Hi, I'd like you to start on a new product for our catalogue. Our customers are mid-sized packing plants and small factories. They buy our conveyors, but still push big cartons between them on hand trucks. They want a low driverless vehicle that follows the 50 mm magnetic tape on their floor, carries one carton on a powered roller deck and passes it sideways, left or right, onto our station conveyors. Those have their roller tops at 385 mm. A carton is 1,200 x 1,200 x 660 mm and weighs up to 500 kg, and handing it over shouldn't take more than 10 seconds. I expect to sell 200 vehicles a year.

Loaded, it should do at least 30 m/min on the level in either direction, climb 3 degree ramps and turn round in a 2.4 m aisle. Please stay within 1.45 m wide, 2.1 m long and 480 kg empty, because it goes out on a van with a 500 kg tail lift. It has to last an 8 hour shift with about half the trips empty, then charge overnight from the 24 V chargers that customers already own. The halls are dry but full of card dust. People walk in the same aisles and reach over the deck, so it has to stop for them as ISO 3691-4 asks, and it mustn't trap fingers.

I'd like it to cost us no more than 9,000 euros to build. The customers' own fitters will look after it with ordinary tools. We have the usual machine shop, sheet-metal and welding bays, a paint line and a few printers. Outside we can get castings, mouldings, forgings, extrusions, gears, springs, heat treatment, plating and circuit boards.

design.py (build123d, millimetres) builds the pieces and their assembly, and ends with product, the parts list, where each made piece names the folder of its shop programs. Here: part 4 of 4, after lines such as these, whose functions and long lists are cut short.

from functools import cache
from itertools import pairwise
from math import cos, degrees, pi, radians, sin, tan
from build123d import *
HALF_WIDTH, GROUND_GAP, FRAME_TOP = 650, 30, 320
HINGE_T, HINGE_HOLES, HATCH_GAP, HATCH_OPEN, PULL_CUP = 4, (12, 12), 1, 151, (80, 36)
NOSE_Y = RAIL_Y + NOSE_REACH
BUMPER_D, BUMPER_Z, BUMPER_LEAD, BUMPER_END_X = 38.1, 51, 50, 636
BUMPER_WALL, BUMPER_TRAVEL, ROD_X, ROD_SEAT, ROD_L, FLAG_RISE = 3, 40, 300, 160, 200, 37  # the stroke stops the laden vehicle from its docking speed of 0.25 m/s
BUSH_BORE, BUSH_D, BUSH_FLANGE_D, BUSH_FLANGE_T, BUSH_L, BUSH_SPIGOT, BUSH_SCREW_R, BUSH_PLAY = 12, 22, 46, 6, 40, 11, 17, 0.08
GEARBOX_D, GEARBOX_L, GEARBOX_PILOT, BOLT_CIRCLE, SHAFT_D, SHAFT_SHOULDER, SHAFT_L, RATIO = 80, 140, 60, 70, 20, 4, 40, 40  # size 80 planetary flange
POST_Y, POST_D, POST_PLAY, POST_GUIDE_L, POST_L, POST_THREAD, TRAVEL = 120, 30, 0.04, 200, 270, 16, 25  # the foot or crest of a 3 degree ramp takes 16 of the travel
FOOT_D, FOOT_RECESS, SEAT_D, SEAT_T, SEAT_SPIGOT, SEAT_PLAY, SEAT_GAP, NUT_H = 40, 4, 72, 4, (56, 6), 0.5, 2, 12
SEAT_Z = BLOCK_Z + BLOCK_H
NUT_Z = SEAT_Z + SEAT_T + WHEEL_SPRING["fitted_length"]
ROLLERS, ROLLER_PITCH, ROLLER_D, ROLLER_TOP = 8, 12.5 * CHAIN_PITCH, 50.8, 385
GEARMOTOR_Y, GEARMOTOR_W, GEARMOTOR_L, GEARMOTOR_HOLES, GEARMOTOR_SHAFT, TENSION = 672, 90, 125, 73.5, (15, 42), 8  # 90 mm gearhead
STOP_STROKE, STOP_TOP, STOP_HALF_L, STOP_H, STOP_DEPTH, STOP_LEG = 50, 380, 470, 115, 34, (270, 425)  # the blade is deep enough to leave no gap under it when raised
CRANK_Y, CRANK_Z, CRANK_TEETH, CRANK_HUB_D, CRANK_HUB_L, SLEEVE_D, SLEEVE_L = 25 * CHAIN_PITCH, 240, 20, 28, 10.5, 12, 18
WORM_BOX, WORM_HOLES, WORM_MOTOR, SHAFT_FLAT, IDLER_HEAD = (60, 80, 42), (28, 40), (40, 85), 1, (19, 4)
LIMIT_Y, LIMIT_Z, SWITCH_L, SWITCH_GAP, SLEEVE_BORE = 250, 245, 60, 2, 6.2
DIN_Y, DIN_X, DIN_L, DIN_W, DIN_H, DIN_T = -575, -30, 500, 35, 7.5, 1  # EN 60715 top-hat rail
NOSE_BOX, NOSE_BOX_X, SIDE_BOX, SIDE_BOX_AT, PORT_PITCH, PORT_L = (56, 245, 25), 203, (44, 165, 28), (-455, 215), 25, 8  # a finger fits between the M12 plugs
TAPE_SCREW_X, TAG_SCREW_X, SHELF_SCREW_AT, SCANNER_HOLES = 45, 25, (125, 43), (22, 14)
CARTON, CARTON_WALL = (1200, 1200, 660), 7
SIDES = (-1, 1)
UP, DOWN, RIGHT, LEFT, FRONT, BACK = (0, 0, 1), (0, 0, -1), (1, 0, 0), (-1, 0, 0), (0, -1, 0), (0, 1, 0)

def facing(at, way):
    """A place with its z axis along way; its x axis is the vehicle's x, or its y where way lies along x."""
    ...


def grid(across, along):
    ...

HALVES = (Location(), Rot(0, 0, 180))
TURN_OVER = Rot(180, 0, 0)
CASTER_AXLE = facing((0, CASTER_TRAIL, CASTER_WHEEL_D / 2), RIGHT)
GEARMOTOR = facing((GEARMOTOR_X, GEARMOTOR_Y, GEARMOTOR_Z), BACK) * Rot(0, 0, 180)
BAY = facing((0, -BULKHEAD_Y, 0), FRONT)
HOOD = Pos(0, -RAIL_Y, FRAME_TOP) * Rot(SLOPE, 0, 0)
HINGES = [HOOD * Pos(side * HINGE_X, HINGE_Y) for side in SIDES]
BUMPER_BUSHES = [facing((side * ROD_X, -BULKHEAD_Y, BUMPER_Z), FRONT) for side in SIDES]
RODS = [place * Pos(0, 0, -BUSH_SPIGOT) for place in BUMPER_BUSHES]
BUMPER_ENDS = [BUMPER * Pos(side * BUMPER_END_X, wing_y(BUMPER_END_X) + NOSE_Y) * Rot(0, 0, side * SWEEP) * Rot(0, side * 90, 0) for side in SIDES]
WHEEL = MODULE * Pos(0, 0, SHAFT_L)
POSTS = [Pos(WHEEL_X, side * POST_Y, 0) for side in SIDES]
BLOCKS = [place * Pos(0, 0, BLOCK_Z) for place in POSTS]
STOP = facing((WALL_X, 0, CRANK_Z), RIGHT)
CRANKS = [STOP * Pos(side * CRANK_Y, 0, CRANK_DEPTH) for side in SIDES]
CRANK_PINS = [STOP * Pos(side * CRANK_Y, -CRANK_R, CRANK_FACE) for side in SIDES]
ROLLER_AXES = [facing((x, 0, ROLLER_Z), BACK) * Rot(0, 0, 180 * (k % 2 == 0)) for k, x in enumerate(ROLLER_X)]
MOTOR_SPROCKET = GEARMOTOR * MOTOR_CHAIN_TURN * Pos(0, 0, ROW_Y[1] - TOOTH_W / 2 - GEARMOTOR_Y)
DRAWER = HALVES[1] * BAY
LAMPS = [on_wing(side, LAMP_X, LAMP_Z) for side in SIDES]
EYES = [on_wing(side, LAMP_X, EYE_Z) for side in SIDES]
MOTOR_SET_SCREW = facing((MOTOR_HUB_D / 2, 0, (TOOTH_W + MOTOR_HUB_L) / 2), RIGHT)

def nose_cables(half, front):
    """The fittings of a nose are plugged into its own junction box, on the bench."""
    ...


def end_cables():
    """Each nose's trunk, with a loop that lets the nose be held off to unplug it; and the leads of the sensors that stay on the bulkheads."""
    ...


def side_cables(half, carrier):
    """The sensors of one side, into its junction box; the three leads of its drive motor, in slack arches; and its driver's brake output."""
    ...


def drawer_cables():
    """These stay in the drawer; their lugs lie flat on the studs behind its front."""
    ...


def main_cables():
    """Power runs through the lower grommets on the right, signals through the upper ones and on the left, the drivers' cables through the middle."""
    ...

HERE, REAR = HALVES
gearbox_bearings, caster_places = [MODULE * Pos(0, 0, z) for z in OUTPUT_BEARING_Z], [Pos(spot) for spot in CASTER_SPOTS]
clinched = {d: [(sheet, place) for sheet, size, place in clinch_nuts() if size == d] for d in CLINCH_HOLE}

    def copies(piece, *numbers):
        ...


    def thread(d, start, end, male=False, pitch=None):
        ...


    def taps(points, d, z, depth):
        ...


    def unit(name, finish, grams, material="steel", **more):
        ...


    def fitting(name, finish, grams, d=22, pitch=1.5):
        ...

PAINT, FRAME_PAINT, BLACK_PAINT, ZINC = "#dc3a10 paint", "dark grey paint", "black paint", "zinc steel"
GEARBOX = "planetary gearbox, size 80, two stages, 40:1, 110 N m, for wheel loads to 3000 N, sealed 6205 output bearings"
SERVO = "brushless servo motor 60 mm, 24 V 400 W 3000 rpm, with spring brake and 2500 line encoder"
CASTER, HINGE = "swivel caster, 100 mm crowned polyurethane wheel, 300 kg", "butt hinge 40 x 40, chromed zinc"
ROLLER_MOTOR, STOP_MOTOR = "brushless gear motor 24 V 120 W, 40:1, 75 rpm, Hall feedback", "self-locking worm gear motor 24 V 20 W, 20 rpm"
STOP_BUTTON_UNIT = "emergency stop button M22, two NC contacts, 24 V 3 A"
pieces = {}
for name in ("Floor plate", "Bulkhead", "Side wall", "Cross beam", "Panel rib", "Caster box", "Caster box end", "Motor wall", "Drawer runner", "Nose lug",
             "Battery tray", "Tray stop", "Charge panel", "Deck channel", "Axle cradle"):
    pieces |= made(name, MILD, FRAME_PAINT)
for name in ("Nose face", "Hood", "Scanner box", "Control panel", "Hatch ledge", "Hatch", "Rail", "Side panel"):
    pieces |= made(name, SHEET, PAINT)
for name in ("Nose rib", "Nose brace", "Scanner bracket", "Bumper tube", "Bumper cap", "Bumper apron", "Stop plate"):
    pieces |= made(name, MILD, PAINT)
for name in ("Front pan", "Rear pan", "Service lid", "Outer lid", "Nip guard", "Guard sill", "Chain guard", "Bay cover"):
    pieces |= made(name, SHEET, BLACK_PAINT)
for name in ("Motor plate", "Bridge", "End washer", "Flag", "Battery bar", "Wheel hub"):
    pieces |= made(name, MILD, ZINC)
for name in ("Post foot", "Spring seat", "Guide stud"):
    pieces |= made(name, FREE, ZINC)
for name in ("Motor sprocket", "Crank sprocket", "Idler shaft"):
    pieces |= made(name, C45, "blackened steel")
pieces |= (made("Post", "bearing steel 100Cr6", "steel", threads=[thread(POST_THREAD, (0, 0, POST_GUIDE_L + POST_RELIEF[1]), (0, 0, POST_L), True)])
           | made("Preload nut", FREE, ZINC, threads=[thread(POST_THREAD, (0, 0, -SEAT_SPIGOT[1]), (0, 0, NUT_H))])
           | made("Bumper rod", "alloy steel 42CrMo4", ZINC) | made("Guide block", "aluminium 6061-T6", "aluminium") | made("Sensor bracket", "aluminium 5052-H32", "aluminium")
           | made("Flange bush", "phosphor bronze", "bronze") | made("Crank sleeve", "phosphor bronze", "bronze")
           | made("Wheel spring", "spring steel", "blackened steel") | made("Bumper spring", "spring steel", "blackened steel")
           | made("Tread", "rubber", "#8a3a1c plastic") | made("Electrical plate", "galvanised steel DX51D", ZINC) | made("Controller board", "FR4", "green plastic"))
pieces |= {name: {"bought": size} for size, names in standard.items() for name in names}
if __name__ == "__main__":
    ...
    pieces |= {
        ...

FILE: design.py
        "Output bearing outer": unit(GEARBOX, "steel", 90), "Output bearing inner": unit(GEARBOX, "steel", 40),
        "Motor case": unit(SERVO, BLACK_PAINT, 350, "aluminium"), "Motor stator": unit(SERVO, "copper", 620), "Motor rotor": unit(SERVO, "steel", 420),
        "Front rotor bearing outer": unit(SERVO, "steel", 32), "Front rotor bearing inner": unit(SERVO, "steel", 13),
        "Rear rotor bearing outer": unit(SERVO, "steel", 23), "Rear rotor bearing inner": unit(SERVO, "steel", 9),
        "Motor brake": unit(SERVO, ZINC, 480), "Motor encoder": unit(SERVO, "black plastic", 90, "PC"),
        "Roller motor": unit(ROLLER_MOTOR, "aluminium", 2700, "aluminium", threads=taps(grid(GEARMOTOR_HOLES, GEARMOTOR_HOLES), 8, 0, -18)), "Roller motor shaft": unit(ROLLER_MOTOR, "steel", 95),
        "Stop motor": unit(STOP_MOTOR, "aluminium", 850, "aluminium", threads=taps(grid(*WORM_HOLES), 5, 0, -10)), "Stop motor shaft": unit(STOP_MOTOR, "steel", 50),
        "Outer chain": unit("roller chain 08B-1, 38 links with joining link", "blackened steel", 335), "Inner chain": unit("roller chain 08B-1, 38 links with joining link", "blackened steel", 335),
        "Stop chain": unit("roller chain 08B-1, 120 links with joining link", "blackened steel", 1050),
        "Hinge leaf": unit(HINGE, "chrome", 22, "zinc"), "Hinge flap": unit(HINGE, "chrome", 20, "zinc"), "Hatch pull": unit("oval flush pull 160 x 76", "chrome", 90, "aluminium"),
        "Lamp": fitting("green LED signal lamp M22, 40 mm lens, 24 V 1 W", "#7dff8a plastic", 35),
        "Corner sensor": fitting("infrared obstacle sensor M12, 24 V 0.5 W", "black plastic", 20, 12, 1),
        "Stop button": fitting(STOP_BUTTON_UNIT, "chrome", 55), "Stop button head": unit(STOP_BUTTON_UNIT, "#b01410 plastic", 15, "PC"),
        "Push button": fitting("start and reset button M22, 24 V 1 A", "#500c0c plastic", 25), "Key switch": fitting("key switch M22, 24 V 3 A", "chrome", 55),
        "Brake release": fitting("hold-to-run key switch M22, 24 V 3 A", "chrome", 55),
        "Load photocell": fitting("diffuse photocell M22, 24 V 0.5 W", "black plastic", 30), "Station link": fitting("optical data link M22, 24 V 1 W", "black plastic", 35),
        "Isolator": unit("battery isolator switch 48 V 100 A", "#b01410 plastic", 180, "PA6", threads=[thread(22, (0, 0, 0), (0, 0, 9), True, 1.5)]),
        "Inductive switch": unit("inductive switch M12, 4 mm range, 24 V 0.3 W", "nickel", 30, "brass", threads=[thread(12, (0, 0, 0), (0, 0, -SWITCH_L), True, 1)]),
        "Bumper switch": unit("fail-safe inductive switch M12, two tested outputs, PL d, 4 mm range, 24 V 0.5 W", "nickel", 40, "brass", threads=[thread(12, (0, 0, 0), (0, 0, -SWITCH_L), True, 1)]),
        "Battery connector": unit("battery connector with plug, two poles 120 A and four pilot contacts", "#70747a plastic", 240, "PC"),
        "Touch panel": unit("touch panel 3.5 inch, RS-485, 24 V 3 W", "black plastic", 200, "PC"), "Charging socket": unit("charging socket, two poles 30 V 25 A and a pilot contact", "black plastic", 50, "PA6"),
        "Sounder": unit("melody sounder 24 V 2 W", "black plastic", 90, "ABS"),
        "Scanner": unit("obstacle scanner, 180 degrees, 3 m, selectable fields, 24 V 6 W", "black plastic", 260, "PC", threads=taps([(side * SCANNER_HOLES[0], SCANNER_HOLES[1]) for side in SIDES], 4, 0, -9)),
        "Tape sensor": unit("magnetic tape sensor, 16 points, 24 V 2 W", "black plastic", 220, "ABS", threads=taps([(side * TAPE_SCREW_X, 0) for side in SIDES], 4, 0, -9)),
        "Tag reader": unit("RFID tag reader, 24 V 2 W", "#2850a0 plastic", 150, "ABS", threads=taps([(side * TAG_SCREW_X, 0) for side in SIDES], 4, 0, -9)),
        "Nose junction box": unit("sensor junction box, 16 M12 ports and an M23 trunk socket, 24 V 4 A", "#d8b820 plastic", 420, "PA6"),
        "Side junction box": unit("sensor junction box, 5 M12 ports, 24 V 4 A", "#d8b820 plastic", 200, "PA6", threads=taps([(0, side * (SIDE_BOX[1] / 2 - 15)) for side in SIDES], 5, 0, 10)),
        "Battery": unit("sealed deep-cycle lead battery 12 V 105 Ah, size L6", "#34383c plastic", 29000, "ABS"), "Main fuse": unit("two-way fuse holder 32 V, with 80 A main fuse and 30 A charging fuse", "black plastic", 120, "PA6"),
        "Servo driver": unit("servo driver 24 V, 25 A rated, 50 A peak, with brake output, safe torque off and RS-485", "#2c4a78 paint", 450, "aluminium"),
        "Contactor": unit("DC contactor 100 A, 24 V coil, with mirror contact", "black plastic", 380, "PA6"), "Distribution block": unit("two-pole fused distribution block 125 A", "#70747a plastic", 260, "PA6"),
        "Mounting rail": unit("top-hat rail EN 60715 35 x 7.5, 500 long", ZINC, 170),

        "Brake relay": unit("sealed relay module for two brakes, guided contacts, 24 V 6 A", "black plastic", 160, "PA6"),
        "Precharge relay": unit("precharge relay with 10 ohm resistor, 24 V 6 A, clip-on", "#909498 plastic", 110, "PA6"),
        "Terminal strip": unit("terminal blocks, 2.5 mm2, clip-on", "#909498 plastic", 400, "PA6"), "Fuse terminals": unit("three fuse terminals 6 A on a 16 mm2 feed, clip-on", "black plastic", 60, "PA6"),
        "Converter": unit("isolated DC converter 24 V to 24 V 100 W, with remote on, clip-on", "aluminium", 500, "aluminium"), "Safety relay": unit("configurable safety relay 24 V, 28 inputs, 6 safe and 6 plain outputs, RS-485, clip-on", "#d8b820 plastic", 560, "PA6"),
        "Stop relays": unit("solid-state reversing relays for two motors, 24 V 2 x 10 A, with current limit, clip-on", "#2c7a48 plastic", 140, "PA6"),
        "Roller driver": unit("brushless driver 24 V, 8 A rated, 16 A peak, clip-on", "#2c4a78 paint", 300, "aluminium"), "Rail end stop": unit("end clamp for top-hat rail", "#909498 plastic", 14, "PA6"),
        "Carton": unit("open double-wall carton 1200 x 1200 x 660", "#a47c48 paint", 5000, "card", prop=True),
    }

    bodies, joints, joins, stops, couples, loops, springs, drives = {"frame": ["Floor plate-1"]}, [], [], [], [], [], [], []
    running_gear, electrics, deck, covers, noses = [], [], [], [], []

    def join(kind, piece, others):
        joins.extend([other, piece, kind] for other in others)

    def joint(name, kind, on, place, moving, **more):
        """A joint on the z axis of place; the body that it moves has its name."""
        bodies[name] = moving
        joints.append({"name": name, "type": kind, "on": on, "moves": name, "at": list(place.position), "axis": list(Plane(place).z_dir), **more})

    def put(names, place, travel, way=1):
        """A step in which names come in along the z axis of place, from the side that way says."""
        return {"put": names, "from": list(Plane(place).z_dir * way), "travel": travel}

    def lowered(names, place, travel, way=1):
        """As put, for what is first let down into the frame."""
        return {"put": names, "path": [list(Plane(place).z_dir * way * travel), [0, 0, FRAME_TOP]]}

    def first(*names):
        return {"put": list(names)}

    def group(name, steps, place, travel, way=1):
        return [{"group": name, "steps": steps}, put([f"@{name}"], place, travel, way)]

    def threaded(names):
        return {"put": names, "in_place": "threaded"}

    def with_nuts(sheet):
        """The steps that begin with a sheet and press its clinch nuts in."""
        ways = {}
        for d, nuts in clinched.items():
            for n, (owner, place) in enumerate(nuts, 1):
                if owner == sheet:
                    ways.setdefault(tuple(round(v, 4) + 0 for v in Plane(place).z_dir), []).append(f"Clinch nut M{d}-{n}")
        join("press", sheet, sum(ways.values(), []))
        return [first(sheet), *[{"put": names, "from": list(way), "travel": 6} for way, names in ways.items()]]

    def sheet_in(sheet, place, travel, way=1):
        return group(f"{sheet} with nuts", with_nuts(sheet), place, travel, way)

    frame_steps = with_nuts("Floor plate-1")
    for h, (half, side, end) in enumerate(zip(HALVES, ("right", "left"), ("front", "rear"))):
        def one(piece):
            return f"{piece}-{h + 1}"

        def some(piece, count, start=0, stop=None):
            """This half's copies of a piece of which each half has count."""
            return copies(piece, *range(h * count + 1, (h + 1) * count + 1))[start:stop]

        above, outward, ahead, hood = HERE, half * STOP, half * BUMPER_BUSHES[0], half * HOOD

        # Frame: MIG fillets and stitches; the nuts are projection-welded before their plates go in
        bulkhead, wall, beam = one("Bulkhead"), one("Side wall"), one("Cross beam")
        boxes, beam_nuts = some("Caster box", 2), copies("Bridge nut", *((1, 3, 6, 8), (2, 4, 5, 7))[h])
        box_ends, lugs = some("Caster box end", 2), some("Nose lug", 2)
        join("weld", "Floor plate-1", [bulkhead, wall, beam, *boxes, *box_ends, one("Drawer runner")])
        join("weld", wall, [*copies("Bulkhead", 1, 2), *copies("Cross beam", 1, 2), *some("Panel rib", 2)])
        join("weld", bulkhead, boxes + lugs + some("Deck nut", 4))
        join("press", bulkhead, some("Nose pin", 2))
        join("weld", beam, beam_nuts)
        frame_steps += group(f"{end} bulkhead", [*with_nuts(bulkhead), put(some("Nose pin", 2), ahead, 25, -1), put(some("Deck nut", 4), above, 20, -1),
                                                 *[step for lug in lugs for step in sheet_in(lug, ahead, 20)]], above, 320)
        for k, box in enumerate(boxes):
            join("weld", box, [box_ends[k], *some("Caster nut", 8, 4 * k, 4 * k + 4)])
            frame_steps += group(f"{end} caster box {k + 1}", [first(box), put(some("Caster nut", 8, 4 * k, 4 * k + 4), above, 20), put([box_ends[k]], ahead, 10, -1)], above, 320)
        frame_steps += group(f"{end} beam", [first(beam), put(beam_nuts, above, 20, -1)], above, 320)

        # Casters
        for k in (2 * h + 1, 2 * h + 2):
            parts = [f"Caster {part}-{k}" for part in ("plate", "fork", "wheel")]
            joint(f"caster {k} swivel", "hinge", "frame", caster_places[k - 1], parts[1:2])
            joint(f"caster {k} wheel", "hinge", f"caster {k} swivel", caster_places[k - 1] * CASTER_AXLE, parts[2:])
            running_gear.append(put(parts, above, 140, -1))
        running_gear += [put(some("Caster screw", 8), above, 130, -1), put(some("Grommet", 8), ahead, 20)]

        # Drive module
        blocks, bearings, clips, posts = some("Guide block", 2), some("Linear bearing", 4), some("Retaining ring", 2), some("Post", 2)
        gearbox = [one("Gearbox housing"), *some("Output bearing outer", 2)], [one("Gearbox output"), *some("Output bearing inner", 2)], [one("Gearbox sun")]
        motor = ([one(f"Motor {part}") for part in ("case", "stator", "brake", "encoder")] + [one("Front rotor bearing outer"), one("Rear rotor bearing outer")],
                 [one("Motor rotor"), one("Front rotor bearing inner"), one("Rear rotor bearing inner")])
        axle = Pos((half * WHEEL).position) * Rot(0, 90, 0)
        joint(f"{side} suspension", "slide", "frame", half * BLOCKS[0], [one("Motor plate"), *blocks, *bearings, *clips, *some("Dowel", 4), *some("Block screw", 16), *some("Gearbox screw", 4),
                                                                        *some("Motor screw", 4), *some("Spring seat", 2), *gearbox[0], *motor[0]], range=[-TRAVEL, TRAVEL])
        joint(f"{side} wheel", "hinge", f"{side} suspension", axle, [*gearbox[1], one("Wheel key"), one("Wheel hub"), one("Tread"), some("End washer", 9)[0], one("Wheel screw")])
        joint(f"{side} rotor", "hinge", f"{side} suspension", axle, [*motor[1], *gearbox[2], one("Clamp screw")])
        couples.append({"follows": f"{side} rotor", "drive": f"{side} wheel", "ratio": RATIO, "between": [one("Gearbox sun"), one("Gearbox output")], "unit": True})
        drives.append({"joint": f"{side} wheel", "by": [one("Motor stator"), one("Motor rotor")], "rated": 46, "peak": 92, "speed": 445, "brake": True})
        stops += [{"joint": f"{side} suspension", "at": -TRAVEL, "between": [blocks[0], some("Post foot", 2)[0]]},
                  {"joint": f"{side} suspension", "at": TRAVEL, "between": [one("Motor plate"), one("Buffer")]}]
        for k, block in enumerate(blocks):
            join("press", block, some("Dowel", 4, 2 * k, 2 * k + 2))
        for k in (0, 1):
            springs.append({"copy": some("Wheel spring", 2)[k], "from": ["frame", list((half * POSTS[k] * Pos(0, 0, NUT_Z)).position)],
                            "to": [f"{side} suspension", list((half * POSTS[k] * Pos(0, 0, SEAT_Z + SEAT_T)).position)]})
        join("overmould", one("Wheel hub"), [one("Tread")])
        join("glue", one("Gearbox output"), [one("Wheel screw")])  # threadlocker; all screws and set screws without a lock nut get it too
        join("clamp", one("Motor rotor"), gearbox[2])
        module = [first(*blocks), put(bearings[:2], above, 145), put(bearings[2:], above, 80), put(clips, above, 15),
                  put(some("Dowel", 4), outward, 20, -1), put([one("Motor plate")], outward, 20, -1), put(some("Block screw", 16), outward, 30, -1),
                  put(sum(gearbox, []), outward, 50, -1), put(some("Gearbox screw", 4), outward, 50), put(sum(motor, []), outward, 40, -1), put(some("Motor screw", 4), outward, 180, -1),
                  put([one("Clamp screw")], above, 50),
                  {"put": [one("Wheel key")], "from": list(Plane(outward).x_dir), "travel": 10},
                  *group(f"{side} drive wheel", [first(one("Wheel hub")), {"put": [one("Tread")], "in_place": "poured"}], outward, 70),
                  put(some("End washer", 9, 0, 1), outward, 30), put([one("Wheel screw")], outward, 45)]
        running_gear += [put(some("Post foot", 2), above, 290), put(posts, above, 320), put(some("Post screw", 2), above, 30, -1), *group(f"{side} drive module", module, above, 330),
                         *[put(some(piece, 2), above, 220) for piece in ("Spring seat", "Wheel spring", "Preload nut")], put(some("Post nut", 6, 0, 2), above, 110), put(some("Post nut", 6, 2, 4), above, 90),
                         *group(f"{side} bridge", [first(one("Bridge")), put([one("Buffer")], above, 15, -1)], above, 110), put(some("Bridge screw", 4), above, 80), put(some("Post nut", 6, 4), above, 70)]

        # Floor sensors
        sensors = [one("Tape sensor")] + (["Tag reader-1"] if h == 0 else [])
        sensor_screws = some("Sensor screw", 2) + (copies("Sensor screw", 5, 6) if h == 0 else [])
        running_gear += [*group(f"{end} floor sensors", [first(one("Sensor bracket")), put(sensors, above, 20, -1), put(sensor_screws, above, 20)], ahead, 20), put(some("Sensor bracket screw", 2), ahead, 30)]

        tube, caps, rods, bushes = one("Bumper tube"), some("Bumper cap", 2), some("Bumper rod", 2), some("Flange bush", 3)
        joint(f"{end} bumper", "slide", "frame", half * RODS[0] * TURN_OVER, [tube, *caps, one("Bumper apron"), *rods, *some("Bumper pin", 2), *some("Flag", 2), *some("Flag screw", 2)], range=[0, BUMPER_TRAVEL])
        stops += [{"joint": f"{end} bumper", "at": 0, "between": [some("Flag", 2)[0], bushes[0]]}, {"joint": f"{end} bumper", "at": BUMPER_TRAVEL, "between": [rods[0], bushes[0]]}]
        join("weld", tube, [*caps, one("Bumper apron")])
        join("press", tube, some("Bumper pin", 2))
        for k in (0, 1):
            springs.append({"copy": some("Bumper spring", 2)[k], "from": ["frame", list((half * BUMPER_BUSHES[k] * Pos(0, 0, BUSH_L)).position)],
                            "to": [f"{end} bumper", list((half * RODS[k] * Pos(0, 0, ROD_SEAT)).position)]})
        running_gear += [put(bushes[:2], ahead, 20), put(some("Bush screw", 6, 0, 4), ahead, 50), put(some("Bush nut", 6, 0, 4), ahead, 20, -1),
                         put(some("Bumper switch", 2), ahead, 20),
                         put(some("Switch nut", 8, 4, 6), ahead, 60), put(some("Switch nut", 8, 0, 2), ahead, 15, -1),
                         *group(f"{end} bumper bar", [first(tube), *[put([cap], half * place, 12) for cap, place in zip(caps, BUMPER_ENDS)], put([one("Bumper apron")], above, 10), put(rods, ahead, 45, -1),
                                                      put(some("Bumper pin", 2), above, 45), put(some("Bumper spring", 2), ahead, 165, -1)], ahead, 70),
                         put(some("Flag", 2), ahead, 15, -1), put(some("Flag screw", 2), ahead, 20, -1)]

        # Load stop
        cranks, sleeves, studs = some("Crank sprocket", 2), some("Crank sleeve", 2), some("Guide stud", 4)
        for k, (name, shaft) in enumerate(((f"{side} stop crank", one("Stop motor shaft")), (f"{side} idler crank", one("Idler shaft")))):
            joint(name, "hinge", "frame", half * CRANKS[k], [shaft, cranks[k], some("Crank set screw", 2)[k], sleeves[k], some("Crank screw", 2)[k]], **({} if k else {"range": [0, 180]}))
        joint(f"{side} stop", "slide", "frame", Pos((half * STOP).position), [one("Stop plate")], range=[0, STOP_STROKE])
        couples.append({"follows": f"{side} idler crank", "drive": f"{side} stop crank", "between": cranks[::-1], "belt": one("Stop chain")})
        loops.append({"between": [f"{side} stop", f"{side} stop crank"], "type": "slot", "at": list((half * CRANK_PINS[0] * Pos(0, 0, SLEEVE_L / 2)).position), "axis": RIGHT, "along": BACK})
        stops += [{"joint": f"{side} stop", "at": value, "between": [one("Stop plate"), studs[0]]} for value in (0, STOP_STROKE)]
        drives.append({"joint": f"{side} stop crank", "by": [one("Stop motor"), one("Stop motor shaft")], "rated": 4, "peak": 10, "speed": 120, "brake": True})
        running_gear += [lowered([one("Side junction box")], outward, 50, -1), put(some("Junction box screw", 2), outward, 60),
                         lowered([one("Stop motor"), one("Stop motor shaft")], outward, 60, -1), put(some("Stop motor screw", 4), outward, 60), lowered(bushes[2:], outward, 50, -1),
                         put(some("Bush screw", 6, 4), outward, 50, -1), put(some("Bush nut", 6, 4), outward, 60), put([one("Idler shaft")], outward, 75, -1), put(cranks, outward, 60), put(some("Crank set screw", 2), above, 15),
                         threaded([one("Stop chain")]), put(some("Inductive switch", 2), outward, 70), put(some("Switch nut", 8, 2, 4), outward, 60), put(some("Switch nut", 8, 6), outward, 35, -1),
                         put(sleeves, outward, 40), put(some("Crank screw", 2), outward, 40), put(studs, outward, 60), put([one("Stop plate")], outward, 30),
                         put(some("End washer", 9, 1, 5), outward, 30), put(some("Guide screw", 4), outward, 65),
                         lowered(some("End washer", 9, 5), outward, 70, -1), lowered(some("Guide nut", 4), outward, 70, -1)]

        # Nose: TIG corner welds, ground flush before painting
        face, top, brace, ribs = one("Nose face"), one("Hood"), one("Nose brace"), some("Nose rib", 2)
        ledges = (["Control panel-1"], copies("Hatch ledge", 1, 2))[h]
        join("weld", face, [top, one("Scanner box"), *ribs])
        join("weld", top, ledges + ribs)
        join("weld", brace, [one("Scanner box"), ribs[1]])
        join("press", top, some("Sounder stud", 2))
        lid = with_nuts(one("Hatch"))
        joint(f"{end} hatch", "hinge", "frame", half * HINGES[0] * facing((0, 0, HINGE_T), LEFT), [one("Hatch"), one("Hatch pull"), *some("Hinge flap", 2), *some("Hatch screw", 10, 4), *lid[1]["put"]],
              range=[0, HATCH_OPEN], holds_by="hand")
        stops += [{"joint": f"{end} hatch", "at": 0, "between": [one("Hatch"), ledges[0]]}, {"joint": f"{end} hatch", "at": HATCH_OPEN, "between": [one("Hatch pull"), one("Rail")]}]
        nose = [first(face), *sheet_in(one("Scanner box"), ahead, 80, -1), put(ribs, ahead, 150, -1), *sheet_in(brace, ahead, 150, -1),
                *group(f"{end} hood", [*with_nuts(top), put(some("Sounder stud", 2), hood, 15), *([put(ledges, hood, 20, -1)] if h else sheet_in(ledges[0], hood, 20, -1))], hood, 60),
                put([one("Nose junction box")], ahead, 150, -1), put(some("Nose box screw", 2), ahead, 150, -1)]
        if h == 0:
            nose += [put(["Key switch-1", "Brake release-1"], hood, 70), put(copies("Switch panel nut", 1, 2), hood, 45, -1), put(["Touch panel-1"], hood, 60), put(copies("Unit screw", 1, 2), hood, 35)]
        for k, (lamp, eye) in enumerate(zip(LAMPS, EYES)):
            nose += [put([some("Lamp", 2)[k], some("Corner sensor", 2)[k]], half * lamp, 50), put([some("Panel nut", 9)[k], some("Corner sensor nut", 2)[k]], half * eye, 45, -1)]
        nose += [put(some("Stop button", 2) + some("Stop button head", 2), hood, 50), put(some("Push button", 2), hood, 50), put(some("Panel nut", 9, 2, 6), hood, 45, -1),
                 put([one("Sounder")], hood, 20, -1), put(some("Sounder nut", 2), hood, 15, -1),
                 *group(f"{end} scanner", [first(one("Scanner")), put([one("Scanner bracket")], above, 10), put(some("Scanner screw", 2), above, 20)], ahead, 80),
                 put(some("Scanner bracket screw", 2), ahead, 70),
                 *group(f"{end} hatch lid", [*lid, put([one("Hatch pull")], hood, 20), put(some("Hinge leaf", 2) + some("Hinge flap", 2), hood, 10),
                                             put(some("Hatch screw", 10, 4), hood, 15)], hood, 20), put(some("Hatch screw", 10, 0, 4), hood, 15)]
        noses += [*group(f"{end} nose", nose, ahead, 200), put(some("Nose screw", 4, 0, 2), outward, 20, -1), put(some("Nose screw", 4, 2), outward, 20)]

        # Deck pan, channel and covers
        pan, channel = ("Front pan-1", "Rear pan-1")[h], one("Deck channel")
        join("weld", channel, some("Axle cradle", ROLLERS))
        deck += [*group(f"{end} pan", [*with_nuts(pan), *([put(["Guard sill-1"], above, 10)] if h else []), put(some("Load photocell", 2), above, 50), put(some("Panel nut", 9, 6, 8), above, 45, -1),
                                       put(some("Lid pillar", ROLLERS - 1), above, 15)], above, 100),
                 *group(f"{end} channel", [*with_nuts(channel), put(some("Axle cradle", ROLLERS), ahead, 10, -1)], above, 20)]
        covers += [put([one("Rail")], above, 90), *([put(["Chain guard-1"], above, 80)] if h else []), lowered(some("Rail screw", 2), ahead, 80, -1),
                   *group(f"{side} panel", [first(one("Side panel")), put([one("Station link")], outward, 50), put(some("Panel nut", 9, 8), outward, 45, -1)], outward, 50),
                   put(some("Panel screw", 8), outward, 15)]

    rearward = ROLLER_AXES[0]
    frame_steps += [put(["Motor wall-1"], HERE, 200), put(copies("Drawer runner", 1, 2), HERE, 300)]
    for h, half in enumerate(HALVES):
        frame_steps += [*sheet_in(f"Side wall-{h + 1}", HERE, 320), *[step for rib in copies("Panel rib", 2 * h + 1, 2 * h + 2) for step in sheet_in(rib, half * STOP, 20)]]
    join("weld", "Motor wall-1", ["Caster box-3", "Side wall-1"])

    # Roller deck
    join("weld", "Rear pan-1", ["Guard sill-1"])
    joint("roller drive", "hinge", "frame", GEARMOTOR, ["Roller motor shaft-1", "Sprocket key-1", "Motor sprocket-1", "Sprocket set screw-1"])
    drives.append({"joint": "roller drive", "by": ["Roller motor-1", "Roller motor shaft-1"], "rated": 13, "peak": 26, "speed": 450})
    running_gear += [*group("roller motor", [first("Roller motor-1", "Roller motor shaft-1"), put(["Sprocket key-1"], MOTOR_SPROCKET * MOTOR_SET_SCREW, 10), put(["Motor sprocket-1"], rearward, 30),
                                             put(["Sprocket set screw-1"], MOTOR_SPROCKET * MOTOR_SET_SCREW, 15)], rearward, 60, -1),
                     put(copies("Roller motor washer", 1, 2, 3, 4), rearward, 10), put(copies("Roller motor screw", 1, 2, 3, 4), rearward, 25)]
    deck += [put(copies("Deck screw", 1, 2, 3, 4), HERE, 90), put(copies("Nip guard", 1, 2), HERE, 90), put(copies("Pan screw", *range(1, 13)), HERE, 70)]
    for k in range(ROLLERS, 0, -1):
        tube, sprocket, axle = (f"Roller {part}-{k}" for part in ("tube", "sprocket", "axle"))
        joint(f"roller {k}", "hinge", "frame", ROLLER_AXES[k - 1], [tube, sprocket])
        driver, chain = (("roller drive", "Motor sprocket-1"), "Inner chain-4") if k == ROLLERS else ((f"roller {k + 1}", f"Roller sprocket-{k + 1}"), f"{('Inner', 'Outer')[k % 2]} chain-{(k + 1) // 2}")
        couples.append({"follows": f"roller {k}", "drive": driver[0], "between": [sprocket, driver[1]], "belt": chain})
        deck.append(put([tube, sprocket, axle], HERE, 80))
    # The axle screws draw the rear channel up in its slots before it is screwed down. The chains are tensioned before the rear nose goes on.
    deck += [put(copies("Axle screw", *range(1, ROLLERS + 1)), rearward, 60, -1), put(copies("Axle screw", *range(ROLLERS + 1, 2 * ROLLERS + 1)), rearward, 60), put(copies("Deck screw", 5, 6, 7, 8), HERE, 90),
             threaded(copies("Inner chain", 1, 2, 3, 4)), threaded(copies("Outer chain", 1, 2, 3, 4)),
             put(copies("Service lid", *range(1, ROLLERS - 2)) + copies("Outer lid", 1, 2), HERE, 80), put(copies("Lid screw", *range(1, 2 * ROLLERS - 1)), HERE, 50)]
    joint("carton", "slide", "frame", facing((0, 0, ROLLER_TOP), RIGHT), ["Carton-1"], range=[-CARTON[0], CARTON[0]], loose=True)  # the rollers move it by friction

    # Electrics
    rail_units = ["Rail end stop-1", "Terminal strip-1", "Fuse terminals-1", "Converter-1", "Safety relay-1", "Precharge relay-1", "Stop relays-1", "Roller driver-1", "Rail end stop-2"]
    join("clamp", "Mounting rail-1", rail_units)  # the units clip on by a sprung foot, and only the end stops are screwed tight
    join("press", "Electrical plate-1", copies("Standoff", 1, 2, 3, 4))
    plate = [*with_nuts("Electrical plate-1"), put(copies("Standoff", 1, 2, 3, 4), HERE, 15, -1), put(["Mounting rail-1", *copies("Contactor", 1, 2), "Distribution block-1", "Controller board-1"], HERE, 20),
             put(copies("Gear screw", *range(1, 10)) + copies("Board screw", 1, 2, 3, 4), HERE, 90), *[put([name], STOP, DIN_L + 20) for name in rail_units]]
    electrics += [put(copies("Pillar", *range(1, 7)), HERE, 300), *group("electrical plate", plate, HERE, 300), put(copies("Plate screw", *range(1, 7)), HERE, 280),
                  put([*copies("Servo driver", 1, 2), "Brake relay-1"], HERE, 300), put(copies("Gear screw", *range(10, 16)), HERE, 300),
                  put(["Bay cover-1"], BAY, 20), put(copies("Bay screw", 1, 2, 3, 4), BAY, 20)]

    # Battery drawer: with the rear nose off, its plug pulled and four screws out, it slides onto a trolley
    join("weld", "Battery tray-1", ["Tray stop-1", "Charge panel-1", "Tie anchor-1"])
    join("weld", "Tray stop-1", ["Tie anchor-2"])
    join("glue", "Battery tray-1", ["Tray liner-1"])
    drawer = [first("Battery tray-1"), put(["Tray stop-1"], HERE, 40), put(copies("Tie anchor", 1, 2), HERE, 40), *sheet_in("Charge panel-1", DRAWER, 20),
              put(["Main fuse-1", "Isolator-1"], DRAWER, 40, -1), put(["Brake release-2", "Charging socket-1", "Battery connector-1"], DRAWER, 50),
              put(["Switch panel nut-3", *copies("Unit screw", 7, 8)], DRAWER, 45, -1), put(["Switch panel nut-4", *copies("Unit screw", 3, 4, 5, 6)], DRAWER, 50),
              put(["Tray liner-1"], HERE, 240), put(copies("Battery tie", 1, 2), HERE, 240), put(["Battery-1"], HERE, 240), put(["Battery-2"], HERE, 240),
              put(["Battery bar-1"], HERE, 40), put(copies("Tie nut", 1, 2), HERE, 40)]
    battery = [*group("battery drawer", drawer, DRAWER, 520), put(copies("Bay screw", 5, 6, 7, 8), DRAWER, 20)]

    product = {
        "name": "Tape-guided roller-deck AGV, 500 kg",
        "yearly": 200,
        "pieces": pieces,
        "bodies": bodies,
        "joins": joins,
        "joints": joints,
        "stops": stops,
        "loops": loops,
        "couples": couples,
        "springs": springs,
        "drives": drives,
        "rolls": {"along": FRONT, "wheels": [["right wheel", "Tread-1"], ["left wheel", "Tread-2"], *[[f"caster {k} wheel", f"Caster wheel-{k}"] for k in range(1, 5)]]},
        "tools": [{"on": "Deck channel-1", "at": [0, 0, ROLLER_TOP], "payload_kg": 500}],
        "carries": [{"on": copies("Roller tube", *range(1, ROLLERS + 1)), "newtons": 4900}],
        # Battery rail: two 12 V 105 Ah batteries in series, 24 V, 80 A main fuse, isolator and battery connector, 16 mm2 cores up to the first contactor and the three 6 A fuses.
        #   The charging socket (25 A, 4 mm2) lies behind the isolator and has a 30 A fuse of its own. The 6 A fuses feed the converter, the precharge relay and the brake release.
        # Drive rail: the battery rail behind both contactors, on the fused distribution block; the precharge relay fills it through 10 ohms before they close. It feeds
        #   each servo driver (21 A rated, 42 A peak, 2 x 6 mm2), and through it the motor (4 x 4 mm2), its encoder (5 V) and, by the brake relay, its brake (0.4 A);
        #   the roller driver and the roller motor with its Hall sensors (7 A, 14 A peak);
        #   the reversing relays and, by a cable of its own (2 x 1 mm2), each stop motor (2 A, limited to its 5 A peak).
        # Logic rail: 24 V 4 A from the isolated converter; the key works only its remote-on input (10 mA). By the terminal strip it feeds
        #   the controller board (its own 5 V), which has one RS-485 line to the servo drivers and one to safety relay, touch panel, tape sensors, tag reader and station links;
        #     it works the roller driver and stop relays by its deck outputs, and counts the roller motor's pulses;
        #   by each nose trunk and junction box: scanner, corner sensors, lamps, buttons and sounder; by leads of their own: bumper switches, tape sensors and tag reader;
        #   by each side trunk and junction box: the stop's two limit switches.
        # Stop circuit: the safety relay takes each nose's stop buttons and each bumper switch on two channels, both scanners and the corner sensors, the charger's pilot contact,
        #   and the mirror contacts of contactors and brake relay, which it checks at every reset. It picks each scanner's field by the way of travel, and a short one at stations.
        #   An obstacle in the leading field is passed to the controller, which slows and stops on a ramp with the power on; the trailing scanner stops nothing.
        #   A stop button, a bumper, a ramp that overruns or a charger's plug takes away the drivers' safe-off signal and drops the brake relay and both contactors.
        #   With a bumper still pressed, a held reset button allows creeping away from it only.
        # Brake release: the hold-to-run key under either hatch works the brake relay's second pole, which feeds both brakes from the battery rail and opens the stop circuit; the vehicle can then be pushed.
        "cables": [*main_cables(), *drawer_cables(), *end_cables(), *nose_cables(HERE, True), *nose_cables(REAR, False), *side_cables(HERE, "right suspension"), *side_cables(REAR, "left suspension")],
        "order": [*frame_steps, *running_gear, *electrics, *deck, *covers, *battery, *noses, put(["Carton-1"], HERE, 50)],
        "show": [
            {"move": {"right stop crank": 180, "left stop crank": 180}, "seconds": 1},
            {"move": {"roll": 900}, "light": True, "seconds": 2},
            {"move": {"right stop crank": 0}, "seconds": 1},
            {"move": {"roller drive": 1200, "carton": radians(1200) * ROLLER_D / 2}, "seconds": 2},
        ],
        "spec": {"size": [2 * HALF_WIDTH, 2 * (NOSE_Y + BUMPER_LEAD), None], "volts": 24, "run_hours": 8,
                 "grams": 370000},
    }
